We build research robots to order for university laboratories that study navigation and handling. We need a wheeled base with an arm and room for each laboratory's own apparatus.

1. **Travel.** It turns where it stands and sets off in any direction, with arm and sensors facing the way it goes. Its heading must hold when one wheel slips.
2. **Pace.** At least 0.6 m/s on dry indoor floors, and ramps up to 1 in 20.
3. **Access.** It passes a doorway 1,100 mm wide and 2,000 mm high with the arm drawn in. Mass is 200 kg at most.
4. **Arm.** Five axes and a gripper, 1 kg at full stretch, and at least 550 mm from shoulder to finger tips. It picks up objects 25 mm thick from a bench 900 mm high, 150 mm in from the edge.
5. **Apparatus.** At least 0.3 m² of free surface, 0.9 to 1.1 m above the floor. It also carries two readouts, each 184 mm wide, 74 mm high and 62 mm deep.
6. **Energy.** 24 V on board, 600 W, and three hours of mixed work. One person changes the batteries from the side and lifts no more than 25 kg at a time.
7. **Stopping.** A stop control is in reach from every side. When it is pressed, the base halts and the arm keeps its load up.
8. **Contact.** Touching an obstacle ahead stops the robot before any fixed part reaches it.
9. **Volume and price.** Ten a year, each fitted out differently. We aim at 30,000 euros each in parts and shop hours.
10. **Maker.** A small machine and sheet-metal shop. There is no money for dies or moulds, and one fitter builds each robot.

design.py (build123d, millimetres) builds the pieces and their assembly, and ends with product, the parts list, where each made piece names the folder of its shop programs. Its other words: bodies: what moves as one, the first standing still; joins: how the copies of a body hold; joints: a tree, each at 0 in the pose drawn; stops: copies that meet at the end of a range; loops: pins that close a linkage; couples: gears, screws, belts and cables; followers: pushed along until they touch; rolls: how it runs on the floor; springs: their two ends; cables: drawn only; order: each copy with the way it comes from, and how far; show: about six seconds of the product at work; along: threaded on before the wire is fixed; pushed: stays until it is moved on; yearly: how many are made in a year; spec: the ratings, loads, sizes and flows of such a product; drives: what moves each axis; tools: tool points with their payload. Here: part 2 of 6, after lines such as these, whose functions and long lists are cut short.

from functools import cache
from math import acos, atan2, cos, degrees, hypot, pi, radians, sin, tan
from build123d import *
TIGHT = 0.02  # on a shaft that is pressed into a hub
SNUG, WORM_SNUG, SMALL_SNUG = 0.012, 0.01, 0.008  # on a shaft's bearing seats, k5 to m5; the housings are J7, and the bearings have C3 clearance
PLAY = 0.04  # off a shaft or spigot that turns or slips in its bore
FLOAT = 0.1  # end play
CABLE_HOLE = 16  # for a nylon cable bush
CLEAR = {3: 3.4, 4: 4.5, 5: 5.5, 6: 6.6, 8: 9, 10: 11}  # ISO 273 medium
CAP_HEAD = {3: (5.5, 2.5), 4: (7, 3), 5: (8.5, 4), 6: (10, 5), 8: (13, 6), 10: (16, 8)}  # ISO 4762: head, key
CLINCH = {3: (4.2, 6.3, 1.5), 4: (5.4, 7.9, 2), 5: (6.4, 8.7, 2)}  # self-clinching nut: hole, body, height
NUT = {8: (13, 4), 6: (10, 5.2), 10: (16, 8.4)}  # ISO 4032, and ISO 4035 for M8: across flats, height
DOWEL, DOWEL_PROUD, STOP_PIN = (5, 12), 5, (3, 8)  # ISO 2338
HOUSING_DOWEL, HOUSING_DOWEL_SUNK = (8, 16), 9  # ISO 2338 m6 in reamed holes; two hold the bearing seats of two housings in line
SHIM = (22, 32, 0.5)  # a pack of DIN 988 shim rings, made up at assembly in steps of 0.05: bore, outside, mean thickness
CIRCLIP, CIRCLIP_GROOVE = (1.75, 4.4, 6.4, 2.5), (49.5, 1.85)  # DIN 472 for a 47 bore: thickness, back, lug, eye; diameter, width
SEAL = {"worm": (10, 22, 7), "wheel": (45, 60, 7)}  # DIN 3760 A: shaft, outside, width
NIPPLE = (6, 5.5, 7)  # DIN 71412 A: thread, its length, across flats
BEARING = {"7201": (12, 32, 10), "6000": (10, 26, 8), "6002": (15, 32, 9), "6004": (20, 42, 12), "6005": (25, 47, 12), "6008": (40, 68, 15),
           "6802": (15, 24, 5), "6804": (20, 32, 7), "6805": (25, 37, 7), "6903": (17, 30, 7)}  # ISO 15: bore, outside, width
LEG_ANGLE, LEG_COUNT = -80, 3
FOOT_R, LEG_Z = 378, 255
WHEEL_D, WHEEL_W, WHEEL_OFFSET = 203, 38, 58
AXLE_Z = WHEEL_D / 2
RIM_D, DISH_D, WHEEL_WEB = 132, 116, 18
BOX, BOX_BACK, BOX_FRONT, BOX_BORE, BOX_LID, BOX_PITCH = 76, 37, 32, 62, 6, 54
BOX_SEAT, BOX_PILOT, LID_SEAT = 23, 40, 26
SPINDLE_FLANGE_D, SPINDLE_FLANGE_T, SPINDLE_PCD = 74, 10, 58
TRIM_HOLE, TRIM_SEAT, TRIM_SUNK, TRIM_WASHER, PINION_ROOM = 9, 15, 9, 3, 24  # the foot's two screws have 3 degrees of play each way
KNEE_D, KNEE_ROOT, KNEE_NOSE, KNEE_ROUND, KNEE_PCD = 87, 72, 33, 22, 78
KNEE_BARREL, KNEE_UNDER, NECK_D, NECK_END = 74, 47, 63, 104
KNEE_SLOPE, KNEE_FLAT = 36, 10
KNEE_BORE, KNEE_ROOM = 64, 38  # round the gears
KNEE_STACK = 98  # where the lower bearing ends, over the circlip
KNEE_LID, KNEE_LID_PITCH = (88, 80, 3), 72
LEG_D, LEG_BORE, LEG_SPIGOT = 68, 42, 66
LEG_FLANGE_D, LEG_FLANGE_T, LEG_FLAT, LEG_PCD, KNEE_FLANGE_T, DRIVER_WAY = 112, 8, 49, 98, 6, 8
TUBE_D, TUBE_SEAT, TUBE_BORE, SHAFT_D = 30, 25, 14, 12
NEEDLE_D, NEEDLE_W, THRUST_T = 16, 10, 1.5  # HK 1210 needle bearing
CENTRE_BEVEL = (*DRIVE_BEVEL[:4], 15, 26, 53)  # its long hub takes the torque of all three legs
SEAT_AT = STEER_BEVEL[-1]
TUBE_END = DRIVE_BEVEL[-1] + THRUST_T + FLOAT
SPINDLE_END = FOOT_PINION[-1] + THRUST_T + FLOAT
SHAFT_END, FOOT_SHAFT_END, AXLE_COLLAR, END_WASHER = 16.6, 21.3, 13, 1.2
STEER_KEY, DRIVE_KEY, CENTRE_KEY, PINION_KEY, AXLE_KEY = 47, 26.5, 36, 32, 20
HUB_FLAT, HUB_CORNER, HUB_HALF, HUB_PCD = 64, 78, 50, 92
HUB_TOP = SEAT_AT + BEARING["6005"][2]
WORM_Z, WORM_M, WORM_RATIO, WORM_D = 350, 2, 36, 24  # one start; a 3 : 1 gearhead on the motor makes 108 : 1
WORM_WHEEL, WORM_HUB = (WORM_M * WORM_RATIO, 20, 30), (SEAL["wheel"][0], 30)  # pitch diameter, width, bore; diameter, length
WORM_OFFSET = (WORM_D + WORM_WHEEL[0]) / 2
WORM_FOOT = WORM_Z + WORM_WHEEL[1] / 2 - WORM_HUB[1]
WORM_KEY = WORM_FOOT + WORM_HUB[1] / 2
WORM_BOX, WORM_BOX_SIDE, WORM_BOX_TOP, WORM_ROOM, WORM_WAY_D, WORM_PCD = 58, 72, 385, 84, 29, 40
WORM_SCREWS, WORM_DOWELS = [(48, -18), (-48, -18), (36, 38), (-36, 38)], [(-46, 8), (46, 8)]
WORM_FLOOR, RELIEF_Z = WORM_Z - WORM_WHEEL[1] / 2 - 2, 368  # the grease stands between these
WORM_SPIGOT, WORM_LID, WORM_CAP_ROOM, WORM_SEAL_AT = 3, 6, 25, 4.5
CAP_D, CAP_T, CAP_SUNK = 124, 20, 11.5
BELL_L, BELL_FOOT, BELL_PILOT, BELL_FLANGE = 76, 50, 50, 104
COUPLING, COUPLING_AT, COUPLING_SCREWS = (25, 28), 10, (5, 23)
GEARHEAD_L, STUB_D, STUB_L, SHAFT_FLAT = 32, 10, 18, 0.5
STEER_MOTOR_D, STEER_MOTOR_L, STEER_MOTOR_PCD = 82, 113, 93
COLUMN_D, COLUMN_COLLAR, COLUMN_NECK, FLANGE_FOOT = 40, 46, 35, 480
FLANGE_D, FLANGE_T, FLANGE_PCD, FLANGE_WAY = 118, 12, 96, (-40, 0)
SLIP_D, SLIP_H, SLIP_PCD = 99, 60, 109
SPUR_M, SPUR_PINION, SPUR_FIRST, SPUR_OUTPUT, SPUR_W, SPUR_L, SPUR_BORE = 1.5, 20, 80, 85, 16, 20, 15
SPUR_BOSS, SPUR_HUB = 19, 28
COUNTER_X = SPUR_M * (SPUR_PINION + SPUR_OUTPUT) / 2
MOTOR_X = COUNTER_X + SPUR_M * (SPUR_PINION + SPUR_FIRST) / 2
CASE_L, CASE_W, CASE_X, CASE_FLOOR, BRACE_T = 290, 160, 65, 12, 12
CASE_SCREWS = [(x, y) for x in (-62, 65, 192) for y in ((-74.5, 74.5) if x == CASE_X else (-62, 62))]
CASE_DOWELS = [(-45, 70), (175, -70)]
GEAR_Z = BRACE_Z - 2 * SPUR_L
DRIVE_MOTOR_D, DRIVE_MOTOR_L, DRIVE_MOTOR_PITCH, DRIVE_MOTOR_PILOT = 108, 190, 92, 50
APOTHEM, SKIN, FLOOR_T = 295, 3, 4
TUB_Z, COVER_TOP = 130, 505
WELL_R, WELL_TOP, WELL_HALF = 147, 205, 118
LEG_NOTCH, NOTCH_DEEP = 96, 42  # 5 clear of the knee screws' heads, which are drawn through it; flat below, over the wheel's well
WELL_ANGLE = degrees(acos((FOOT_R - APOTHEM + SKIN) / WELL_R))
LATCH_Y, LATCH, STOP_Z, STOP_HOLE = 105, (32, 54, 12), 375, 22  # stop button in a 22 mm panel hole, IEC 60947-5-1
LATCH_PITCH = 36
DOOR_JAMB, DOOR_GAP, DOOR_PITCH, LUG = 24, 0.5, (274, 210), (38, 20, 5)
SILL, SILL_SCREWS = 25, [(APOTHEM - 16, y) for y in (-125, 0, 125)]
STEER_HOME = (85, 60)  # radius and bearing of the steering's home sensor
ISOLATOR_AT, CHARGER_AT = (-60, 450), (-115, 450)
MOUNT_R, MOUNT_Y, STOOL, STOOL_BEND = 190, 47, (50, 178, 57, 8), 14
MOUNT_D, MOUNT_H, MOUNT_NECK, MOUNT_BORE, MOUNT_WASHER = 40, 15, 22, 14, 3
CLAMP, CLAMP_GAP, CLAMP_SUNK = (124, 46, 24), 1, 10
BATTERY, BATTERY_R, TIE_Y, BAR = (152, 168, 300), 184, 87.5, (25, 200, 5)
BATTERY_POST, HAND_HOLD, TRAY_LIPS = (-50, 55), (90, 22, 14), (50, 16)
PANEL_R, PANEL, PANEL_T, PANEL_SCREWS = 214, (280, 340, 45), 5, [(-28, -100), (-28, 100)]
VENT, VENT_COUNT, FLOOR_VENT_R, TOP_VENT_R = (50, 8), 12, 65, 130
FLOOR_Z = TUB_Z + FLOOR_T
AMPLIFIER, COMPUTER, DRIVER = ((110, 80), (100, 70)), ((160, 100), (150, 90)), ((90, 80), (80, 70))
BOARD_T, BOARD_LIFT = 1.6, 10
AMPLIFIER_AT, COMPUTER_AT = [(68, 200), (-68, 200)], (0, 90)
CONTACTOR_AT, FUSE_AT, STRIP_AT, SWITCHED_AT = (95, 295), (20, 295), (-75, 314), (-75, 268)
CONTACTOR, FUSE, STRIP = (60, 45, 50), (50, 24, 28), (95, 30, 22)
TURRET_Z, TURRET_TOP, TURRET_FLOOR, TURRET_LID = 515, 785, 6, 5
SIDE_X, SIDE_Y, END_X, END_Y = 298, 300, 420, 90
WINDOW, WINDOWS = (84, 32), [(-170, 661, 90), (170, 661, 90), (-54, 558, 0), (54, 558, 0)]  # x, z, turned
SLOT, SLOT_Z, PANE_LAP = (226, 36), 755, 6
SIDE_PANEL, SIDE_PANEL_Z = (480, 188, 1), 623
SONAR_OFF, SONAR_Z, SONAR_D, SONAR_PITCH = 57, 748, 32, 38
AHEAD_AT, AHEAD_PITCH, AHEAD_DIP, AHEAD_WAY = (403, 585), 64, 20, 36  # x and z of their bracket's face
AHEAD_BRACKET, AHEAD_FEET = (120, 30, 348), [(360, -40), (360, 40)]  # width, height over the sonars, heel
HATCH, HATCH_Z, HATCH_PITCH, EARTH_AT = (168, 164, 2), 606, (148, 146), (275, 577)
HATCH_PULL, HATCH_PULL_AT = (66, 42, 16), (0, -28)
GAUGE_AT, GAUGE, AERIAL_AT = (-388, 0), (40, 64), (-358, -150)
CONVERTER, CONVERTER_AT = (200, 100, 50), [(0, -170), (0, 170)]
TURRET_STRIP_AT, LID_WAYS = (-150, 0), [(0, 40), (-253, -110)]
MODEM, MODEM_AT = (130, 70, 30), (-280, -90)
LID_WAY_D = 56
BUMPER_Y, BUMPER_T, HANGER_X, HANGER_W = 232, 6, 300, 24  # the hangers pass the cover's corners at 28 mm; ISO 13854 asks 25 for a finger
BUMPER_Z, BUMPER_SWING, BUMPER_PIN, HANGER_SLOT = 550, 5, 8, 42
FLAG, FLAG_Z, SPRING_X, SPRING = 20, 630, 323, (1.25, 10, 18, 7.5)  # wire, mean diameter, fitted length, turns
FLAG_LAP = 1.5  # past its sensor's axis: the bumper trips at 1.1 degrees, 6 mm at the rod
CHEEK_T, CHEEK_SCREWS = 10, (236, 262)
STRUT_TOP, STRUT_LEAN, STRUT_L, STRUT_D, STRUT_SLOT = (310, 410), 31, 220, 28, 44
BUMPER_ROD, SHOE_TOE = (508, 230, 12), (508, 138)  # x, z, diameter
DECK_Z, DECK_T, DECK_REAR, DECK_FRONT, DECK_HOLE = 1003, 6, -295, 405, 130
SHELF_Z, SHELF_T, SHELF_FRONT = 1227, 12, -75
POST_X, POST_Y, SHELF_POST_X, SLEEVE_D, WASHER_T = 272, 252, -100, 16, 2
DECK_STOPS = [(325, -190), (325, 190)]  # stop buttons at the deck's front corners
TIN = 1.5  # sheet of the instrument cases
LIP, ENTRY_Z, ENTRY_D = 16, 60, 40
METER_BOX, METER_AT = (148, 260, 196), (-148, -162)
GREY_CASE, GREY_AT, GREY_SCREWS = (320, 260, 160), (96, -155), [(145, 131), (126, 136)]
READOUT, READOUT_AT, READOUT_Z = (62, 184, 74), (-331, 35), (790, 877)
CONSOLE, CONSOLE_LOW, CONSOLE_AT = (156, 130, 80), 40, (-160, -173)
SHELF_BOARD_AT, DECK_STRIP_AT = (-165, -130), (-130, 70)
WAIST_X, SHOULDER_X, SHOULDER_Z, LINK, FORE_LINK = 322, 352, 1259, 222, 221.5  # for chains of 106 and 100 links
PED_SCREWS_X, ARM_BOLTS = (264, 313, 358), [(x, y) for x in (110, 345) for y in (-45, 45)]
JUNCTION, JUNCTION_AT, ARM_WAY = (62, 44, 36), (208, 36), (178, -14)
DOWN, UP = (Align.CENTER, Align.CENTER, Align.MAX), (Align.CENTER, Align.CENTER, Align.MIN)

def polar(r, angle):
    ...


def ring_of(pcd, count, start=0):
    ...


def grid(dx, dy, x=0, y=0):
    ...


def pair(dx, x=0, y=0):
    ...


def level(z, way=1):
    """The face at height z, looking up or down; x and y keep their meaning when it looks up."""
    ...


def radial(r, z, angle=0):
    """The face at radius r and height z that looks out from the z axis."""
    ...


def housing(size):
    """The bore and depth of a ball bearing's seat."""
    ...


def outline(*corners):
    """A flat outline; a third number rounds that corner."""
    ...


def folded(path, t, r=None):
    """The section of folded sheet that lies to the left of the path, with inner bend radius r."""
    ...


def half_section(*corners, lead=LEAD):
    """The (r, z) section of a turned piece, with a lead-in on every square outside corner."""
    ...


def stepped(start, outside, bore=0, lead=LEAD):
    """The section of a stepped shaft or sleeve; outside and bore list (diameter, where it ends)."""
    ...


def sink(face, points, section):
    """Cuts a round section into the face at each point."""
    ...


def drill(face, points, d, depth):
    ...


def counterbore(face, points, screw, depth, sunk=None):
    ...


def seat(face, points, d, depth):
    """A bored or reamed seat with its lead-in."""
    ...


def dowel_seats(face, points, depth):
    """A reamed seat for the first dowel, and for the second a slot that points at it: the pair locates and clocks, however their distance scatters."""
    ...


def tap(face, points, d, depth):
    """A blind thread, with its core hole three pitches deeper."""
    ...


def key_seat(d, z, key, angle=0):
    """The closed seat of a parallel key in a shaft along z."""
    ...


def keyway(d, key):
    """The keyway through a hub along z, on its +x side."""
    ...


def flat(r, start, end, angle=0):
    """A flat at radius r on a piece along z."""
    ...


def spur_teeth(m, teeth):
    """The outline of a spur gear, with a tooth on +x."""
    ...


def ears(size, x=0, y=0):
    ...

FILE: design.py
# ======================================================================= wheels, feet and legs
def make_wheel_hub():
    web, rim = WHEEL_WEB / 2, WHEEL_W / 2
    dish = [(BEARING["6004"][0] / 2, web), (DISH_D / 2 - 10, web), (DISH_D / 2, rim), (RIM_D / 2, rim)]
    with BuildPart() as p:
        revolve(half_section(*dish, *[(r, -z) for r, z in dish[::-1]]), Axis.Z)
        keyway(BEARING["6004"][0], "wheel")
    return p.part


def make_axle():
    """z runs from the foot's axis toward the wheel."""
    end = WHEEL_OFFSET + WHEEL_WEB / 2 - 0.5
    with BuildPart() as p:
        revolve(stepped(-LID_SEAT - BEARING["6903"][2], [(BEARING["6903"][0] + SNUG, -AXLE_COLLAR - 0.5), (24, BOX_SEAT), (BEARING["6004"][0] + SNUG, end)]), Axis.Z)
        key_seat(BEARING["6903"][0], -AXLE_KEY, "axle")
        key_seat(BEARING["6004"][0], WHEEL_OFFSET, "wheel")
        tap(level(end), [(0, 0)], 8, 16)
    return p.part


def make_axle_spacer():
    with BuildPart() as p:
        revolve(stepped(BOX_SEAT + BEARING["6004"][2], [(26, WHEEL_OFFSET - WHEEL_WEB / 2)], 20.2), Axis.Z)
    return p.part


def make_foot_box():
    """z runs along the axle, away from the wheel; y is up."""
    top = Plane((0, BOX / 2, 0), (1, 0, 0), (0, 1, 0))
    with BuildPart() as p:
        with BuildSketch(level(-BOX_BACK)):
            RectangleRounded(BOX, BOX, 5)
        extrude(amount=BOX_BACK + BOX_FRONT)
        seat(level(BOX_FRONT), [(0, 0)], BOX_BORE, BOX_FRONT + BOX_SEAT)
        seat(level(-BOX_SEAT), [(0, 0)], *housing("6004"))
        drill(level(0), [(0, 0)], 36, BOX_BACK)
        tap(level(BOX_FRONT), grid(BOX_PITCH, BOX_PITCH), 4, 8)
        seat(top, [(0, 0)], BOX_PILOT, 16)
        sink(Plane.XZ.offset(BOX / 2), pair(SPINDLE_PCD), stepped(-BOX, [(TRIM_HOLE, -TRIM_SUNK), (TRIM_SEAT, 0)], lead=0))
    return p.part


def make_foot_cover():
    with BuildPart() as p:
        with BuildSketch(level(BOX_FRONT)):
            RectangleRounded(BOX, BOX, 5)
        extrude(amount=BOX_LID)
        with Locations((0, 0, LID_SEAT)):
            Cylinder((BOX_BORE - PLAY) / 2, BOX_FRONT - LID_SEAT, align=UP)
        seat(level(LID_SEAT, -1), [(0, 0)], *housing("6903"))
        drill(level(LID_SEAT, -1), [(0, 0)], 24, BEARING["6903"][2] + 1)
        counterbore(level(BOX_FRONT + BOX_LID), grid(BOX_PITCH, BOX_PITCH), 4, BOX_LID)
    return p.part


def needle_bore(start, end):
    return [(NEEDLE_D - TIGHT, start + NEEDLE_W), (TUBE_BORE, end - NEEDLE_W), (NEEDLE_D - TIGHT, end)]


def make_foot_spindle():
    """z from the axle; its flange is the black ring on top of the foot. The foot is screwed up to two of its four threads: a quarter turn is
    seven and a half teeth, so with the screws' play each wheel can be set to any heading, and the three parallel.
    The robot's weight stands on its shoulder, through the lower bearing's inner ring."""
    knee, flange = LEG_Z - AXLE_Z, BOX / 2 + SPINDLE_FLANGE_T
    with BuildPart() as p:
        revolve(stepped(BOX / 2 - 3, [(BOX_PILOT - PLAY, BOX / 2), (SPINDLE_FLANGE_D, flange), (TUBE_D, knee - KNEE_STACK), (TUBE_SEAT + SNUG, knee - TUBE_END)],
                        [(PINION_ROOM, SPINDLE_END), *needle_bore(SPINDLE_END, knee - TUBE_END)]), Axis.Z)
        drill(level(flange), ring_of(SPINDLE_PCD, 4), 6, SPINDLE_FLANGE_T)
        key_seat(TUBE_SEAT, knee - STEER_KEY, "steer", 90)
    return p.part


def end_taps(start, end):
    """For the screws and washers that keep a shaft's two gears on it."""
    for face in (level(start, -1), level(end)):
        tap(face, [(0, 0)], 4, 8)


def make_foot_shaft():
    knee = LEG_Z - AXLE_Z
    with BuildPart() as p:
        revolve(stepped(FOOT_SHAFT_END, [(SHAFT_D, knee - SHAFT_END)]), Axis.Z)
        key_seat(SHAFT_D, PINION_KEY, "shaft")
        key_seat(SHAFT_D, knee - DRIVE_KEY, "shaft")
        end_taps(FOOT_SHAFT_END, knee - SHAFT_END)
    return p.part


KNEE_FACE = Plane.XY.rotated((0, KNEE_SLOPE, 0)).offset(KNEE_FLAT)
KNEE_LID_AT = KNEE_FACE.shift_origin(KNEE_FACE.from_local_coords((-7, 0, 0)))
KNEE_END = Plane((-KNEE_ROOT, 0, 0), (0, 1, 0), (-1, 0, 0))


def knee_form(stock=0):
    """The outside of the knee casting, round the point where the leg's axis meets the foot's."""
    with BuildPart() as p:
        revolve(outline((-KNEE_ROOT - stock, 0), (KNEE_NOSE + 1, 0), (KNEE_NOSE, KNEE_D / 2, KNEE_ROUND), (-KNEE_ROOT - stock, KNEE_D / 2)), Axis.X)
        revolve(Plane.XZ * outline((0, -NECK_END - stock), (NECK_D / 2, -NECK_END - stock), (NECK_D / 2, -KNEE_UNDER - 1, 2), (KNEE_BARREL / 2, -KNEE_UNDER, 3),
                                   (KNEE_BARREL / 2, KNEE_D), (0, KNEE_D)), Axis.Z)
        if not stock:
            split(bisect_by=KNEE_FACE, keep=Keep.BOTTOM)
    return p.part


def make_knee():
    with BuildPart() as p:
        add(knee_form())
        seat(KNEE_END, [(0, 0)], LEG_SPIGOT, KNEE_ROOT - 8)
        drill(level(KNEE_D), [(0, 0)], KNEE_BORE, KNEE_D + KNEE_ROOM)
        seat(level(-NECK_END, -1), [(0, 0)], housing("6005")[0], NECK_END - SEAT_AT)
        drill(level(0), [(0, 0)], LEG_BORE, NECK_END)
        drill(level(-KNEE_STACK), [(0, 0)], *CIRCLIP_GROOVE)
        tap(KNEE_END, ring_of(KNEE_PCD, 6, 0), 4, 11.5)
        drill(KNEE_END, [(0, -KNEE_PCD / 2)], DOWEL[0], DOWEL[1] - DOWEL_PROUD)
        tap(KNEE_LID_AT, [(0, -KNEE_LID_PITCH / 2), (0, KNEE_LID_PITCH / 2)], 3, 6)
    return p.part


def make_knee_cover():
    with BuildPart() as p:
        with BuildSketch():
            SlotOverall(*KNEE_LID[:2])
        extrude(amount=KNEE_LID[2])
        drill(level(KNEE_LID[2]), [(0, -KNEE_LID_PITCH / 2), (0, KNEE_LID_PITCH / 2)], CLEAR[3], KNEE_LID[2])
    return p.part


def make_knee_spacer():
    _, outside, width = BEARING["6005"]
    with BuildPart() as p:
        revolve(stepped(width - KNEE_STACK, [(outside - 0.2, -SEAT_AT - width)], LEG_BORE), Axis.Z)
    return p.part


LEG_SCREWS = [polar(LEG_PCD / 2, a) for a in (60, 120, 240, 300)]
KNEE_SCREWS = ring_of(KNEE_PCD, 6, 90)


def make_leg():
    """z runs out from the column, and x down. The root's screws lie outside the knee's flange; a driver reaches the knee's screws through the root's flange."""
    outside, width = housing("6005")
    end, knee, root = FOOT_R - SEAT_AT, FOOT_R - KNEE_ROOT, level(HUB_FLAT + LEG_FLANGE_T)
    with BuildPart() as p:
        revolve(stepped(SEAT_AT, [(LEG_SPIGOT - PLAY, HUB_FLAT), (LEG_FLANGE_D, HUB_FLAT + LEG_FLANGE_T), (LEG_D, knee - KNEE_FLANGE_T), (KNEE_D, knee), (LEG_SPIGOT - PLAY, end)],
                        [(outside, SEAT_AT + width + 2 * FLOAT), (LEG_BORE, end - width), (outside, end)]), Axis.Z)  # the root's bearing floats
        flat(LEG_FLAT, HUB_FLAT, HUB_FLAT + LEG_FLANGE_T)
        drill(root, LEG_SCREWS, CLEAR[6], LEG_FLANGE_T)
        drill(root, KNEE_SCREWS, DRIVER_WAY, LEG_FLANGE_T)
        drill(root, [(-LEG_PCD / 2, 0)], DOWEL[0], LEG_FLANGE_T)
        drill(level(knee), KNEE_SCREWS, CLEAR[4], KNEE_FLANGE_T)
        drill(level(knee), [(-KNEE_PCD / 2, 0)], DOWEL[0], KNEE_FLANGE_T)
    return p.part


def make_steering_tube():
    shoulder, end = SEAT_AT + BEARING["6005"][2], FOOT_R - TUBE_END
    with BuildPart() as p:
        revolve(stepped(TUBE_END, [(TUBE_SEAT + SNUG, shoulder), (TUBE_D, FOOT_R - shoulder), (TUBE_SEAT + SNUG, end)], needle_bore(TUBE_END, end)), Axis.Z)
        for z in (STEER_KEY, FOOT_R - STEER_KEY):
            key_seat(TUBE_SEAT, z, "steer")
    return p.part


def make_leg_shaft():
    with BuildPart() as p:
        revolve(stepped(SHAFT_END, [(SHAFT_D, FOOT_R - SHAFT_END)]), Axis.Z)
        for z in (DRIVE_KEY, FOOT_R - DRIVE_KEY):
            key_seat(SHAFT_D, z, "shaft")
        end_taps(SHAFT_END, FOOT_R - SHAFT_END)
    return p.part


# ======================================================================= central housing, steering and drive
def leg_face(k):
    return Plane((*polar(HUB_FLAT, 120 * k), 0), (0, 0, -1), (*polar(1, 120 * k), 0))


def make_central_housing():
    """Round the point where the legs' axes meet; x runs along the leg that carries the steering motor."""
    half = (HUB_CORNER - HUB_FLAT / 2) / sin(radians(60))
    corners = [(*polar(hypot(HUB_FLAT, half), 120 * k + side * degrees(atan2(half, HUB_FLAT))), 4) for k in range(LEG_COUNT) for side in (-1, 1)]
    with BuildPart() as p:
        extrude(level(-HUB_HALF) * outline(*corners), HUB_HALF + HUB_TOP)
        seat(level(-HUB_HALF, -1), [(0, 0)], LEG_SPIGOT, HUB_HALF + SEAT_AT - 3)
        seat(level(HUB_TOP), [(0, 0)], *housing("6005"))
        drill(level(HUB_TOP), [(0, 0)], LEG_BORE, HUB_TOP)
        for k in range(LEG_COUNT):
            seat(leg_face(k), [(0, 0)], LEG_SPIGOT, HUB_FLAT - 13)
            tap(leg_face(k), LEG_SCREWS, 6, 14)
            drill(leg_face(k), [(-LEG_PCD / 2, 0)], DOWEL[0], DOWEL[1] - DOWEL_PROUD)
        tap(level(-HUB_HALF, -1), ring_of(HUB_PCD, 6, 30), 6, 12)
        tap(level(HUB_TOP), WORM_SCREWS, 6, 12)
        seat(level(HUB_TOP), WORM_DOWELS, HOUSING_DOWEL[0], HOUSING_DOWEL_SUNK)
    return p.part


def worm_face(side):
    return Plane((side * WORM_BOX, -WORM_OFFSET, WORM_Z), (0, 1, 0), (side, 0, 0))


RELIEF_FACE = radial(WORM_BOX, RELIEF_Z, 180)


def make_steering_housing():
    """A closed grease bath: lip seals run on the wheel's hub and the worm's stub, and the caps and the bell go on with anaerobic sealant."""
    foot, (outside, width) = LEG_Z + HUB_TOP, housing("7201")
    with BuildPart() as p:
        extrude(level(foot) * outline((-WORM_BOX, -WORM_BOX_SIDE, 4), (WORM_BOX, -WORM_BOX_SIDE, 4), (WORM_BOX, WORM_BOX, 24), (-WORM_BOX, WORM_BOX, 24)), WORM_BOX_TOP - foot)
        seat(level(WORM_BOX_TOP), [(0, 0)], WORM_ROOM, WORM_BOX_TOP - WORM_FLOOR)
        seat(level(WORM_FLOOR), [(0, 0)], *SEAL["wheel"][1:])
        drill(level(WORM_FLOOR), [(0, 0)], WORM_HUB[0] + 5, WORM_FLOOR - WORM_FOOT + 2)
        drill(level(WORM_BOX_TOP), [(0, 0)], LEG_BORE, WORM_BOX_TOP - foot)
        drill(level(WORM_BOX_TOP), WORM_SCREWS, CLEAR[6], WORM_BOX_TOP - foot)
        drill(worm_face(1), [(0, 0)], WORM_WAY_D, 2 * WORM_BOX)
        for side in (-1, 1):
            seat(worm_face(side), [(0, 0)], outside, WORM_SPIGOT + width + 1)  # the outer rings bear on cap and bell, never on the seats' floors
            tap(worm_face(side), ring_of(WORM_PCD, 4, 45), 4, 12)
        dowel_seats(level(foot, -1), [(x, -y) for x, y in WORM_DOWELS], HOUSING_DOWEL_SUNK)
        drill(RELIEF_FACE, [(0, 0)], NIPPLE[0], WORM_BOX)
    return p.part


def make_worm_cap():
    """The shims under its spigot set the worm's two bearings, face to face, to between 0 and 0.05 of end play."""
    with BuildPart() as p:
        revolve(stepped(SHIM[2] - WORM_SPIGOT, [(housing("7201")[0] - PLAY, 0), (BELL_FOOT, WORM_LID)]), Axis.Z)
        drill(level(0), [(0, 0)], WORM_CAP_ROOM, WORM_SPIGOT)
        drill(level(WORM_LID), [(0, 0)], NIPPLE[0], WORM_LID)
        drill(level(WORM_LID), ring_of(WORM_PCD, 4, 45), CLEAR[4], WORM_LID)
    return p.part


def make_motor_bell():
    """The cone between the steering housing and its motor, round the coupling and the gearhead. Its spigot centres the worm's seal, and backs a bearing."""
    spigot, seal, ledge = (housing("7201")[0] - PLAY) / 2, SEAL["worm"][1] / 2, WORM_SEAL_AT
    foot = [(0, WORM_LID), (0, ledge), (seal, ledge), (seal, -WORM_SPIGOT), (spigot, -WORM_SPIGOT), (spigot, 0)]
    with BuildPart() as p:
        revolve(half_section(*foot, (BELL_FOOT / 2, 0), (BELL_FOOT / 2 + 1.5, 5), (BELL_FOOT / 2 + 5, 36), (STEER_MOTOR_D / 2 - 2, BELL_L - 8), (BELL_FLANGE / 2, BELL_L - 8), (BELL_FLANGE / 2, BELL_L),
                             (BELL_PILOT / 2, BELL_L), (BELL_PILOT / 2, BELL_L - GEARHEAD_L - 2), (BELL_FOOT / 2 - 1, BELL_L - GEARHEAD_L - 6), (BELL_FOOT / 2 - 1, WORM_LID)), Axis.Z)
        drill(level(WORM_LID), [(0, 0)], SEAL["worm"][1] - 4, WORM_LID)
        drill(level(WORM_LID), ring_of(WORM_PCD, 4, 45), CLEAR[4], WORM_LID)
        drill(level(BELL_L), ring_of(STEER_MOTOR_PCD, 4, 45), 4, 8)
        for z in COUPLING_SCREWS:
            drill(radial(STEER_MOTOR_D / 2, COUPLING_AT + z, 180), [(0, 0)], 8, STEER_MOTOR_D / 2)  # for the coupling's key
    return p.part


def make_column_cap():
    outside, width = housing("6008")
    with BuildPart() as p:
        revolve(stepped(-4, [(WORM_ROOM - PLAY, 0), (CAP_D, CAP_T)], [(60, CAP_T - width), (outside, CAP_T)]), Axis.Z)
        counterbore(level(CAP_T), WORM_SCREWS, 6, CAP_T, CAP_SUNK)
        tap(level(CAP_T), ring_of(SLIP_PCD, 3, 90), 4, 8)
    return p.part


def make_column():
    top = TURRET_Z - 0.5
    with BuildPart() as p:
        revolve(stepped(LEG_Z + TUBE_END, [(TUBE_SEAT + SNUG, LEG_Z + HUB_TOP), (WORM_WHEEL[2] + TIGHT, WORM_Z + WORM_WHEEL[1] / 2),
                                           (COLUMN_COLLAR, WORM_BOX_TOP + CAP_T - BEARING["6008"][2]), (COLUMN_D + SNUG, FLANGE_FOOT), (COLUMN_NECK - PLAY, top)]), Axis.Z)
        key_seat(TUBE_SEAT, LEG_Z + STEER_KEY, "steer", 90)
        key_seat(WORM_WHEEL[2], WORM_KEY, "worm", 90)
        key_seat(COLUMN_NECK, (FLANGE_FOOT + TURRET_Z) / 2, "flange", 90)
        tap(level(top), [(0, 0)], 10, 24)
    return p.part


def make_column_spacer():
    """Stands on the lower bearing's inner ring, and holds the worm wheel against the column's collar."""
    bore, foot, top = WORM_WHEEL[2] / 2 + FLOAT, LEG_Z + HUB_TOP, WORM_FOOT
    with BuildPart() as p:
        revolve(half_section((bore, foot), (16, foot), (19, foot + 3), (19, top), (bore, top), lead=0), Axis.Z)
    return p.part


def make_turret_flange():
    """Its keyway lies on +x, which is the turret's +y."""
    with BuildPart() as p:
        revolve(stepped(FLANGE_FOOT, [(56, TURRET_Z - FLANGE_T), (FLANGE_D, TURRET_Z)], COLUMN_NECK), Axis.Z)
        keyway(COLUMN_NECK, "flange")
        drill(level(TURRET_Z), ring_of(FLANGE_PCD, 6), 8, FLANGE_T)
        drill(level(TURRET_Z), [(FLANGE_WAY[1], -FLANGE_WAY[0])], CABLE_HOLE, FLANGE_T)
    return p.part


def case_plan():
    with BuildSketch() as s, Locations((CASE_X, 0)):
        RectangleRounded(CASE_L, CASE_W, 30)
    return s.sketch


def make_brace():
    """The lid of the reducer: it hangs under the central housing and carries the drive motor."""
    under = level(0, -1)
    with BuildPart() as p:
        extrude(case_plan(), BRACE_T)
        Cylinder((LEG_SPIGOT - PLAY) / 2, BRACE_T + 3, align=UP)
        seat(under, [(0, 0), (COUNTER_X, 0)], *housing("6002"))
        drill(under, [(0, 0)], CENTRE_BEVEL[5] + 2, BRACE_T + 3)
        drill(under, [(COUNTER_X, 0)], 24, BEARING["6002"][2] + 1)
        seat(level(BRACE_T), [(MOTOR_X, 0)], DRIVE_MOTOR_PILOT, BRACE_T)
        counterbore(under, ring_of(HUB_PCD, 6, 30), 6, BRACE_T)
        drill(level(BRACE_T), grid(DRIVE_MOTOR_PITCH, DRIVE_MOTOR_PITCH, MOTOR_X), 6, BRACE_T)
        drill(level(BRACE_T), CASE_SCREWS, 5, BRACE_T)
        dowel_seats(under, [(x, -y) for x, y in CASE_DOWELS], BRACE_T)
    return p.part


def make_gear_case():
    """The shims under its two bearings leave each shaft 0.1 of end play."""
    outside, width = housing("6002")
    with BuildPart() as p:
        extrude(case_plan(), -2 * SPUR_L - CASE_FLOOR)
        with BuildSketch(), Locations((CASE_X + 2, 0)):
            SlotOverall(CASE_L - 18, CASE_W - 22)
        extrude(amount=-2 * SPUR_L, mode=Mode.SUBTRACT)
        seat(level(-2 * SPUR_L), [(0, 0)], outside, width + FLOAT + SHIM[2])
        seat(level(-2 * SPUR_L), [(COUNTER_X, 0)], housing("6000")[0], width + FLOAT + SHIM[2])
        drill(level(-2 * SPUR_L), [(0, 0), (COUNTER_X, 0)], SHIM[0], width + 1)
        drill(level(0), CASE_SCREWS, CLEAR[5], 2 * SPUR_L + CASE_FLOOR)
        seat(level(0), CASE_DOWELS, HOUSING_DOWEL[0], HOUSING_DOWEL_SUNK)
    return p.part


def make_spur(teeth, length=SPUR_L, key="spur"):
    boss = (SPUR_L - SPUR_W) / 2
    with BuildPart() as p:
        extrude(level(boss) * spur_teeth(SPUR_M, teeth), SPUR_W)
        Cylinder(SPUR_BOSS / 2, length, align=UP)
        if length > SPUR_L:
            revolve(stepped(boss, [(SPUR_HUB, length - boss)]), Axis.Z)
        seat(level(length), [(0, 0)], SPUR_BORE, length)
        seat(level(0, -1), [(0, 0)], SPUR_BORE, 1)
        keyway(SPUR_BORE, key)
    return p.part


def make_drive_pinion():
    return make_spur(SPUR_PINION)


def make_first_wheel():
    return make_spur(SPUR_FIRST)


def make_output_wheel():
    """Its long hub fills the shaft between the bearings."""
    return make_spur(SPUR_OUTPUT, 2 * SPUR_L, "drive")


def make_countershaft():
    """Its lower bearing is small enough for the output wheel's rim to pass it, so both bearings are pressed on at the bench."""
    width, (journal, _, length) = BEARING["6002"][2], BEARING["6000"]
    with BuildPart() as p:
        revolve(stepped(-width, [(journal + SMALL_SNUG, length - width), (SPUR_BORE + SNUG, 2 * SPUR_L + width)]), Axis.Z)
        for z in (SPUR_L / 2, 1.5 * SPUR_L):
            key_seat(SPUR_BORE, z, "spur")
    return p.part

def make_drive_shaft():
    apex = LEG_Z - GEAR_Z
    with BuildPart() as p:
        revolve(stepped(-BEARING["6002"][2], [(SPUR_BORE + SNUG, apex - SHAFT_END)]), Axis.Z)
        for z in (SPUR_L, apex - CENTRE_KEY):
            key_seat(SPUR_BORE, z, "drive")
    return p.part


# ======================================================================= chassis
def hexagon():
    """The plan inside the chassis's walls."""
    return outline(*[(*polar((APOTHEM - SKIN) / cos(radians(30)), 30 + 60 * k), SKIN + 1) for k in range(6)])


def wall_plan():
    """A leg's face of the chassis, with a jamb for the door on each side."""
    corners = [Vector(polar(APOTHEM / cos(radians(30)), a)) for a in (-30, 30)]
    return folded([corners[0] + Vector(polar(DOOR_JAMB, 210)), *corners, corners[1] + Vector(polar(DOOR_JAMB, 150))], SKIN, SKIN + 1)


WALL_FACE = Plane.YZ.offset(APOTHEM)
DOOR_HALF = APOTHEM * tan(radians(30)) - DOOR_JAMB - DOOR_GAP
MOUNTS = [(MOUNT_R, -MOUNT_Y), (MOUNT_R, MOUNT_Y)]


def turned_by(points, angle):
    return [polar(hypot(x, y), degrees(atan2(y, x)) + angle) for x, y in points]


def vents(z, r, t):
    """A ring of slots: the motors' air comes in through the floor and leaves under the turret."""
    with BuildSketch(level(z)) as s, PolarLocations(r, VENT_COUNT):
        SlotOverall(*VENT)
    extrude(s.sketch, -t, mode=Mode.SUBTRACT)


def make_tub_floor():
    ties = [q for angle in (180, 300) for q in turned_by([(BATTERY_R, -TIE_Y), (BATTERY_R, TIE_Y)], angle)]
    with BuildPart() as p:
        extrude(level(TUB_Z) * hexagon(), FLOOR_T)
        drill(level(FLOOR_Z), ring_of(2 * FOOT_R, LEG_COUNT), 2 * (WELL_R + SKIN), FLOOR_T)
        vents(FLOOR_Z, FLOOR_VENT_R, FLOOR_T)
        drill(level(FLOOR_Z), ties, CLEAR[6], FLOOR_T)
        drill(level(FLOOR_Z), turned_by([(PANEL_R - x, y) for x, y in PANEL_SCREWS], 60), CLEAR[5], FLOOR_T)
        drill(level(FLOOR_Z), turned_by(CASE_SCREWS, 60), 16, FLOOR_T)  # room for the heads when the mounts give
        for k in range(LEG_COUNT):
            drill(level(FLOOR_Z), turned_by(MOUNTS, 120 * k), MOUNT_D + 6, FLOOR_T)
            drill(level(FLOOR_Z), turned_by(SILL_SCREWS, 120 * k + 60), CLEAR[4], FLOOR_T)
    return p.part


def make_tub_wall():
    with BuildPart() as p:
        extrude(level(TUB_Z) * wall_plan(), LEG_Z - TUB_Z)
        extrude(WALL_FACE * outline((-WELL_HALF, 0), (WELL_HALF, 0), (WELL_HALF, WELL_TOP, 6), (-WELL_HALF, WELL_TOP, 6)), -SKIN, mode=Mode.SUBTRACT)
        with BuildSketch(WALL_FACE), Locations((0, LEG_Z)):
            Circle(LEG_NOTCH / 2)
            Rectangle(2 * LEG_NOTCH, 2 * NOTCH_DEEP, mode=Mode.INTERSECT)
        extrude(amount=-SKIN, mode=Mode.SUBTRACT)
        drill(WALL_FACE, pair(2 * LATCH_Y, 0, LEG_Z - LATCH_PITCH / 2), CLINCH[4][0], SKIN)
    return p.part


def make_tub_door():
    """A plain face of the tub, screwed down through the floor; with it and the door over it off, a battery slides straight out."""
    with BuildPart() as p:
        extrude(Plane.XZ * folded([(APOTHEM - SILL, FLOOR_Z), (APOTHEM, FLOOR_Z), (APOTHEM, LEG_Z)], SKIN, SKIN + 1), DOOR_HALF, both=True)
        drill(level(FLOOR_Z + SKIN), SILL_SCREWS, CLINCH[4][0], SKIN)
    return p.part


def make_well_wall():
    """Rolled round the foot's axis, clear of the steering wheel's sweep."""
    with BuildPart() as p:
        section = Plane.XZ.rotated((0, 0, 180 - WELL_ANGLE)) * outline((WELL_R, TUB_Z), (WELL_R + SKIN, TUB_Z), (WELL_R + SKIN, WELL_TOP), (WELL_R, WELL_TOP))
        revolve(section, Axis.Z, 2 * WELL_ANGLE)
    return p.part


def make_well_roof():
    with BuildPart() as p:
        with BuildSketch(level(WELL_TOP)):
            Circle(WELL_R + SKIN)
            split(bisect_by=Plane.YZ.offset(APOTHEM - SKIN - FOOT_R), keep=Keep.BOTTOM)
        extrude(amount=SKIN)
    return p.part


def make_rim_strip():
    """Stands proud inside each plain face of the tub, and guides the cover."""
    with BuildPart() as p:
        extrude(outline((-90, -25), (90, -25), (90, 10, 8), (-90, 10, 8)), SKIN)
    return p.part


def make_cover_wall():
    with BuildPart() as p:
        extrude(level(LEG_Z) * wall_plan(), COVER_TOP - LEG_Z)
        drill(WALL_FACE, [(0, LEG_Z)], LEG_NOTCH, SKIN)
        drill(WALL_FACE, [(0, STOP_Z)], STOP_HOLE + 0.3, SKIN)
        drill(WALL_FACE, pair(2 * LATCH_Y, 0, LEG_Z + LATCH_PITCH / 2), CLINCH[4][0], SKIN)
    return p.part


def make_switch_wall():
    with BuildPart() as p:
        add(make_cover_wall())
        drill(WALL_FACE, [ISOLATOR_AT, CHARGER_AT], STOP_HOLE + 0.3, SKIN)
    return p.part


DOOR_SCREWS = grid(*DOOR_PITCH, 0, COVER_TOP - 15 - DOOR_PITCH[1] / 2)


def make_door():
    """A plain face of the cover: behind two lie the batteries, behind the third the electrics. x runs along it, y is the robot's z."""
    with BuildPart() as p:
        extrude(outline((-DOOR_HALF, LEG_Z + DOOR_GAP), (DOOR_HALF, LEG_Z + DOOR_GAP), (DOOR_HALF, COVER_TOP), (-DOOR_HALF, COVER_TOP)), -SKIN)
        drill(level(0), DOOR_SCREWS, CLEAR[5], SKIN)  # a size up, for the welded frame's scatter
    return p.part


def make_door_lug():
    with BuildPart() as p:
        with BuildSketch():
            RectangleRounded(*LUG[:2], 3)
        extrude(amount=-LUG[2])
        drill(level(0), [(0, 0)], 4, LUG[2])
    return p.part


def make_cover_top():
    with BuildPart() as p:
        extrude(level(COVER_TOP - SKIN) * hexagon(), SKIN)
        drill(level(COVER_TOP), [(0, 0)], FLANGE_D + 8, SKIN)
        vents(COVER_TOP, TOP_VENT_R, SKIN)
        drill(level(COVER_TOP), [polar(*STEER_HOME)], 5, SKIN)
    return p.part


def make_mount_stool():
    length, width, high, t = STOOL
    with BuildPart() as p:
        extrude(Plane.YZ * folded([(width / 2, 0), (width / 2, high), (-width / 2, high), (-width / 2, 0)], t, STOOL_BEND), length / 2, both=True)
        drill(level(high), [(0, -MOUNT_Y), (0, MOUNT_Y)], MOUNT_NECK, t)
    return p.part


def make_leg_clamp():
    """One of the two halves that grip a leg; z runs along the leg."""
    width, high, thick = CLAMP
    with BuildPart() as p:
        with BuildSketch(level(-thick / 2)):
            add(outline((-width / 2, CLAMP_GAP / 2), (width / 2, CLAMP_GAP / 2), (width / 2, high, 4), (-width / 2, high, 4)))
            Circle(LEG_D / 2, mode=Mode.SUBTRACT)
        extrude(amount=thick)
        counterbore(Plane((0, high, 0), (1, 0, 0), (0, 1, 0)), pair(2 * MOUNT_Y), 8, high, CLAMP_SUNK)
    return p.part


def make_battery_tray():
    half = BATTERY[0] / 2 + 2 * SKIN + 1
    with BuildPart() as p:
        extrude(Plane.XZ * folded([(-half, TRAY_LIPS[0]), (-half, 0), (half, 0), (half, TRAY_LIPS[1])], SKIN, SKIN + 1), BATTERY[1] / 2 - 4, both=True)
    return p.part


def make_battery_bar():
    with BuildPart() as p:
        with BuildSketch():
            RectangleRounded(*BAR[:2], 5)
        extrude(amount=BAR[2])
        drill(level(BAR[2]), [(0, -TIE_Y), (0, TIE_Y)], CLEAR[6], BAR[2])
    return p.part


PANEL_FACE = Plane((-PANEL_T, 0, 0), (0, -1, 0), (-1, 0, 0))


def board_holes(board, x=0, y=0):
    return grid(*board[1], x, y)


def make_electronics_panel():
    """Its foot and all that it carries face the door."""
    width, high, foot = PANEL
    boards = [q for at in AMPLIFIER_AT for q in board_holes(AMPLIFIER, *at)] + board_holes(COMPUTER, *COMPUTER_AT)
    with BuildPart() as p:
        extrude(Plane.XZ * folded([(-foot, 0), (0, 0), (0, high)], PANEL_T, PANEL_T + 1), width / 2, both=True)
        drill(level(PANEL_T), PANEL_SCREWS, 5, PANEL_T)
        drill(PANEL_FACE, boards, 3, PANEL_T)
        drill(PANEL_FACE, ears(CONTACTOR, *CONTACTOR_AT) + ears(FUSE, *FUSE_AT) + ears(STRIP, *STRIP_AT) + ears(STRIP, *SWITCHED_AT), 4, PANEL_T)
    return p.part


def make_board(board):
    with BuildPart() as p:
        Box(*board[0], BOARD_T, align=UP)
        drill(level(BOARD_T), board_holes(board), 3.2, BOARD_T)
    return p.part


def make_amplifier_board():
    return make_board(AMPLIFIER)


def make_computer_board():
    return make_board(COMPUTER)


def make_driver_board():
    return make_board(DRIVER)


def make_hand_board():
    return make_board(DRIVER)


# ======================================================================= turret and bumper
HALF_PLAN = [(-END_X, -END_Y), (-SIDE_X, -SIDE_Y), (SIDE_X, -SIDE_Y), (END_X, -END_Y)]
TURRET_PLAN = HALF_PLAN + [(-x, -y) for x, y in HALF_PLAN]
TURRET_BEND = 2 * SKIN + 1
SIDE_FACE = Plane.XZ.offset(SIDE_Y)
POSTS = grid(2 * POST_X, 2 * POST_Y)
SHELF_POSTS = [(SHELF_POST_X, -POST_Y), (SHELF_POST_X, POST_Y)]
CHEEK_Y = BUMPER_Y - BUMPER_T / 2 - FLOAT - CHEEK_T / 2
CHEEK_FEET, SPRING_SEATS = [(x, y) for y in (-CHEEK_Y, CHEEK_Y) for x in CHEEK_SCREWS], [(SPRING_X, -BUMPER_Y), (SPRING_X, BUMPER_Y)]
BRACKET_SCREWS = [q for side in (-1, 1) for q in pair(24, READOUT_AT[0], READOUT_AT[1] + side * (READOUT[1] / 2 + 14))]


def facet(side):
    """The slanted corner face at the turret's rear (-1) or front (1), with its origin at the sonar."""
    a, b = Vector(side * END_X, -END_Y, SONAR_Z), Vector(side * SIDE_X, -SIDE_Y, SONAR_Z)
    way = (b - a).normalized()
    return Plane((a + b) / 2 + way * SONAR_OFF, -side * way, Vector(way.Y, -way.X) * -side)


def end_face(side):
    return Plane((side * END_X, 0, HATCH_Z), (0, side, 0), (side, 0, 0))


def floor_screws(size, x, y):
    """Where an instrument case is screwed down."""
    return grid(size[0] - 30, size[1] - 110, x, y)


def make_turret_floor():
    top = level(TURRET_Z + TURRET_FLOOR)
    with BuildPart() as p:
        with BuildSketch(level(TURRET_Z)):
            add(outline(*[(x, y, TURRET_BEND) for x, y in TURRET_PLAN]))
            offset(amount=-SKIN)
        extrude(amount=TURRET_FLOOR)
        drill(top, [(0, 0)], 54, TURRET_FLOOR)
        drill(top, [FLANGE_WAY], CABLE_HOLE, TURRET_FLOOR)
        drill(top, ring_of(FLANGE_PCD, 6, 90), CLEAR[8], TURRET_FLOOR)
        drill(top, POSTS, CLEAR[10], TURRET_FLOOR)
        with BuildSketch(top), Locations(*[(HANGER_X + (HANGER_W - HANGER_SLOT) / 2, y) for y in (-BUMPER_Y, BUMPER_Y)]):
            Rectangle(HANGER_SLOT, BUMPER_T + 1)  # its front end is the bumper's rest
        extrude(amount=-TURRET_FLOOR, mode=Mode.SUBTRACT)
        drill(top, CHEEK_FEET, CLEAR[5], TURRET_FLOOR)
        drill(top, [q for at in CONVERTER_AT for q in ears(CONVERTER, *at)] + ears(STRIP, *TURRET_STRIP_AT) + ears(MODEM, *MODEM_AT) + SPRING_SEATS + AHEAD_FEET, 4, TURRET_FLOOR)
        drill(top, [polar(STEER_HOME[0], STEER_HOME[1] + LEG_ANGLE)], 8, TURRET_FLOOR)  # the steering's home mark
    return p.part


def make_turret_wall():
    with BuildPart() as p:
        extrude(level(TURRET_Z) * folded([(-END_X, 0), *HALF_PLAN, (END_X, 0)], SKIN, SKIN + 1), TURRET_TOP - TURRET_LID - TURRET_Z)
        with BuildSketch(SIDE_FACE):
            with Locations(*[Location((x, z), turned) for x, z, turned in WINDOWS]):
                RectangleRounded(*WINDOW, 2)
            with Locations((0, SLOT_Z)):
                RectangleRounded(*SLOT, 2)
        extrude(amount=-SKIN, mode=Mode.SUBTRACT)
        drill(SIDE_FACE, [EARTH_AT], CLINCH[5][0], SKIN)
        for side in (-1, 1):
            drill(facet(side), [(0, 0)], SONAR_D, SKIN)
            drill(facet(side), grid(SONAR_PITCH, SONAR_PITCH), CLEAR[4], SKIN)
            with BuildSketch(end_face(side)):
                RectangleRounded(HATCH[0] - 40, HATCH[1] - 40, 8)
            extrude(amount=-SKIN, mode=Mode.SUBTRACT)
            drill(end_face(side), grid(*HATCH_PITCH), CLINCH[4][0], SKIN)
    return p.part


def make_turret_top():
    top = level(TURRET_TOP)
    with BuildPart() as p:
        extrude(top * outline(*[(x, y, TURRET_BEND) for x, y in TURRET_PLAN]), -TURRET_LID)
        with BuildSketch(top), Locations(GAUGE_AT):
            Rectangle(*GAUGE)
        extrude(amount=-TURRET_LID, mode=Mode.SUBTRACT)
        drill(top, LID_WAYS, LID_WAY_D, TURRET_LID)
        drill(top, POSTS, CLEAR[10], TURRET_LID)
        drill(top, [AERIAL_AT], 6, TURRET_LID)
        drill(top, floor_screws(METER_BOX, *METER_AT) + floor_screws(GREY_CASE, *GREY_AT) + BRACKET_SCREWS, 4, TURRET_LID)
        drill(top, [(GREY_AT[0] + x, GREY_AT[1] + y) for x, y in case_pillars()], 3, TURRET_LID)
    return p.part


def make_side_panel():
    """Bonded on each long side of the turret, round its four windows; x and y are the robot's x and z."""
    with BuildPart() as p:
        with BuildSketch():
            with Locations((0, SIDE_PANEL_Z)):
                RectangleRounded(*SIDE_PANEL[:2], 3)
            with Locations(*[Location((x, z), turned) for x, z, turned in WINDOWS]):
                RectangleRounded(*WINDOW, 2, mode=Mode.SUBTRACT)
        extrude(amount=SIDE_PANEL[2])
    return p.part


def make_pane(opening):
    with BuildPart() as p:
        with BuildSketch():
            RectangleRounded(opening[0] + 2 * PANE_LAP, opening[1] + 2 * PANE_LAP, 3)
        extrude(amount=SKIN)
    return p.part


def make_side_window():
    return make_pane(WINDOW)


def make_beacon_window():
    return make_pane(SLOT)


def hatch_plate():
    with BuildPart() as p:
        with BuildSketch():
            RectangleRounded(*HATCH[:2], 4)
        extrude(amount=HATCH[2])
        drill(level(HATCH[2]), grid(*HATCH_PITCH), CLEAR[4], HATCH[2])
    return p.part


def make_hatch():
    with BuildPart() as p:
        add(hatch_plate())
        with Locations(HATCH_PULL_AT):
            Box(*HATCH_PULL, mode=Mode.SUBTRACT)
    return p.part


AHEAD_FACE = Plane((AHEAD_AT[0], 0, AHEAD_AT[1]), (0, 1, 0), (cos(radians(AHEAD_DIP)), 0, -sin(radians(AHEAD_DIP))))
AHEAD_SCREWS = [q for x, y in pair(AHEAD_PITCH) for q in grid(SONAR_PITCH, SONAR_PITCH, x, y)]


def make_sonar_hatch():
    high = AHEAD_AT[1] - (END_X + HATCH[2] / 2 - AHEAD_AT[0]) * tan(radians(AHEAD_DIP))
    with BuildPart() as p:
        add(hatch_plate())
        drill(level(HATCH[2]), pair(AHEAD_PITCH, 0, high - HATCH_Z), AHEAD_WAY, HATCH[2])
    return p.part


def make_sonar_bracket():
    """Stands on the turret's floor, so that the sonars keep their aim when the hatch comes off."""
    (width, over, heel), foot = AHEAD_BRACKET, TURRET_Z + TURRET_FLOOR
    top, toe = AHEAD_FACE.from_local_coords((0, over, 0)), AHEAD_AT[0] - (AHEAD_AT[1] - foot) * tan(radians(AHEAD_DIP))
    with BuildPart() as p:
        extrude(Plane.XZ * folded([(heel, foot), (toe, foot), (top.X, top.Z)], SKIN, SKIN + 1), width / 2, both=True)
        drill(AHEAD_FACE, pair(AHEAD_PITCH), SONAR_D, SKIN)
        drill(AHEAD_FACE, AHEAD_SCREWS, CLEAR[4], SKIN)
        drill(level(foot + SKIN), AHEAD_FEET, CLEAR[4], SKIN)
    return p.part


def on_strut(along, across=0):
    """(x, z) of a place on the bumper's strut, measured down from its top."""
    lean = radians(STRUT_LEAN)
    return STRUT_TOP[0] + along * sin(lean) + across * cos(lean), STRUT_TOP[1] - along * cos(lean) + across * sin(lean)


STRUT_PINS = (STRUT_SLOT / 4, 3 * STRUT_SLOT / 4, STRUT_L - 3 * STRUT_SLOT / 4, STRUT_L - STRUT_SLOT / 4)
SPRING_TOP = TURRET_Z + TURRET_FLOOR + SPRING[2]
BUMPER_STOP = (HANGER_X + ((FLAG + CAP_HEAD[6][0]) / 2 + (FLAG_Z - BUMPER_Z) * sin(radians(BUMPER_SWING))) / cos(radians(BUMPER_SWING)), FLAG_Z)
BUMPER_SENSOR = (HANGER_X - FLAG / 2 + FLAG_LAP, FLAG_Z)


def make_bumper_hanger():
    """x and y are the robot's x and z. Inside the turret a toe rests on the spring, and a flag stands before the sensor."""
    a, b, knee = HANGER_X - HANGER_W / 2, HANGER_X + HANGER_W / 2, STRUT_TOP[1] + 24
    toe = [(b, SPRING_TOP), (SPRING_X - 2.5, SPRING_TOP), (SPRING_X - 2, SPRING_TOP - 4), (SPRING_X + 2, SPRING_TOP - 4), (SPRING_X + 2.5, SPRING_TOP),
           (SPRING_X + 7, SPRING_TOP), (SPRING_X + 7, BUMPER_Z + 4, 4)]
    flag = [(HANGER_X + FLAG / 2, BUMPER_Z + 20, 8), (HANGER_X + FLAG / 2, FLAG_Z + 9, 3), (HANGER_X - FLAG / 2, FLAG_Z + 9, 3), (HANGER_X - FLAG / 2, BUMPER_Z + 40, 20), (a, BUMPER_Z + 10, 20)]
    with BuildPart() as p:
        extrude(outline((a, knee, 20), on_strut(0, -10), on_strut(STRUT_SLOT, -10), on_strut(STRUT_SLOT, 10), on_strut(0, 10), (b, knee, 20), *toe, *flag), BUMPER_T / 2, both=True)
        drill(level(BUMPER_T / 2), [on_strut(along) for along in STRUT_PINS[:2]], CLEAR[5], BUMPER_T)
        drill(level(BUMPER_T / 2), [(HANGER_X, BUMPER_Z)], BUMPER_PIN, BUMPER_T)
    return p.part


def make_bumper_cheek():
    """Stands on the turret's floor, and carries a hanger's pivot, stop and sensor; x and y are the robot's x and z."""
    foot, rear, front, face = TURRET_Z + TURRET_FLOOR, CHEEK_SCREWS[0] - 10, SPRING_X - 10, level(CHEEK_T / 2)
    with BuildPart() as p:
        extrude(outline((rear, foot), (front, foot), (front, BUMPER_Z + 10, 20), (BUMPER_STOP[0] + 11, FLAG_Z + 12, 6), (HANGER_X - 20, FLAG_Z + 12, 6), (rear, BUMPER_Z, 10)), CHEEK_T / 2, both=True)
        drill(face, [(HANGER_X, BUMPER_Z), BUMPER_STOP], 6, CHEEK_T)
        drill(face, [BUMPER_SENSOR], 8, CHEEK_T)
        tap(Plane((0, foot, 0), (1, 0, 0), (0, -1, 0)), [(x, 0) for x in CHEEK_SCREWS], 5, 12)
    return p.part


def make_bumper_strut():
    with BuildPart() as p:
        revolve(stepped(0, [(STRUT_D, STRUT_L)], lead=1), Axis.Z)
        with BuildSketch(Plane.YZ), Locations((0, 0), (0, STRUT_L)):
            SlotCenterToCenter(2 * STRUT_SLOT, BUMPER_T + FLOAT, rotation=90)
        extrude(amount=STRUT_D, both=True, mode=Mode.SUBTRACT)
        face = Plane.XZ.offset(STRUT_D / 2)
        sink(face, [(0, z) for z in STRUT_PINS], stepped(-STRUT_D, [(5, -STRUT_D / 2), (CLEAR[5], -5.5), (9.5, 0)], lead=0))
    return p.part


def make_bumper_shoe():
    """Its back is hollowed, to pass over a tyre."""
    (rx, rz, _), (tx, tz) = BUMPER_ROD, SHOE_TOE
    tongue = STRUT_L - STRUT_SLOT
    with BuildPart() as p:
        extrude(outline(on_strut(tongue, 10), on_strut(tongue, -10), (*on_strut(STRUT_L + 6, -10), 6), (tx - 38, tz + 52, 60), (tx - 9, tz + 22, 20), (tx - 9, tz, 8), (tx + 9, tz, 8),
                        (rx + 9, rz + 9, 7), (rx - 9, rz + 9, 7), (rx - 12, rz - 16, 6), (*on_strut(STRUT_L + 8, 10), 4)), BUMPER_T / 2, both=True)
        drill(level(BUMPER_T / 2), [on_strut(along) for along in STRUT_PINS[2:]], CLEAR[5], BUMPER_T)
        drill(level(BUMPER_T / 2), [(rx, rz)], CLEAR[4], BUMPER_T)
    return p.part


def make_spacer(d, length, screw, deep=10):
    """A round bar with a thread in each end."""
    with BuildPart() as p:
        revolve(stepped(-length / 2, [(d, length / 2)]), Axis.Z)
        for way in (-1, 1):
            tap(level(way * length / 2, way), [(0, 0)], screw, deep)
    return p.part


def make_bumper_rod():
    return make_spacer(BUMPER_ROD[2], 2 * BUMPER_Y - BUMPER_T, 4)


# ======================================================================= decks and instruments
def make_main_deck():
    top = level(DECK_Z)
    with BuildPart() as p:
        extrude(top * outline((DECK_REAR, -SIDE_Y, 5), *[(min(x, DECK_FRONT), y, TURRET_BEND) for x, y in TURRET_PLAN if x > 0], (DECK_REAR, SIDE_Y, 5)), -DECK_T)
        drill(top, [(0, 0)], DECK_HOLE, DECK_T)
        drill(top, [(WAIST_X, 0), ARM_WAY], CABLE_HOLE, DECK_T)
        drill(top, POSTS + SHELF_POSTS, CLEAR[10], DECK_T)
        drill(top, ARM_BOLTS, CLEAR[6], DECK_T)
        drill(top, DECK_STOPS, STOP_HOLE + 0.3, DECK_T)
        drill(top, ears(STRIP, *DECK_STRIP_AT), 4, DECK_T)
    return p.part


def console_screws(x=0, y=0):
    return grid(CONSOLE[0] - LIP - 4, CONSOLE[1] - 30, x, y)


def make_shelf():
    top = level(SHELF_Z)
    rear = [(x, y, 40) for x, y in TURRET_PLAN[-2:] + TURRET_PLAN[:2]]
    with BuildPart() as p:
        extrude(top * outline(*rear, (SHELF_FRONT, -SIDE_Y, 10), (SHELF_FRONT, SIDE_Y, 10)), -SHELF_T)
        drill(top, POSTS[:2] + SHELF_POSTS, CLEAR[10], SHELF_T)
        drill(top, console_screws(*CONSOLE_AT), CLEAR[3], SHELF_T)
        tap(level(SHELF_Z - SHELF_T, -1), [(x, -y) for x, y in board_holes(COMPUTER, *SHELF_BOARD_AT)], 3, 7)
    return p.part


SLEEVE_Z = DECK_Z + WASHER_T + NUT[10][1]


def make_post_sleeve():
    with BuildPart() as p:
        revolve(stepped(0, [(SLEEVE_D, SHELF_Z - SHELF_T - SLEEVE_Z)], 11), Axis.Z)
    return p.part


def pan_section(size):
    """Front, floor and back of an instrument case, with a lip at each top edge."""
    half, high = size[1] / 2, size[2] - TIN
    return Plane.YZ * folded([(LIP - half, high), (-half, high), (-half, 0), (half, 0), (half, high), (half - LIP, high)], TIN)


def lip_screws(size):
    return grid(size[0] - 30, size[1] - LIP - 4)


def make_hood(size, whole=True):
    half = size[0] / 2
    with BuildPart() as p:
        extrude(Plane.XZ * folded([(half, 0), (half, size[2]), *([(-half, size[2]), (-half, 0)] if whole else [(FLOAT, size[2])])], TIN), size[1] / 2, both=True)
        drill(level(size[2]), lip_screws(size), CLEAR[3], TIN)
    return p.part


def pan_holes(size):
    drill(level(size[2] - TIN), lip_screws(size), CLINCH[3][0], TIN)
    drill(level(TIN), floor_screws(size, 0, 0), CLEAR[4], TIN)
    drill(Plane.XZ.offset(TIN - size[1] / 2), [(0, ENTRY_Z)], ENTRY_D, TIN)  # cable entry in the back


METER_FACE = Plane.XZ.offset(METER_BOX[1] / 2)
GREY_FACE = Plane.XZ.offset(GREY_CASE[1] / 2)
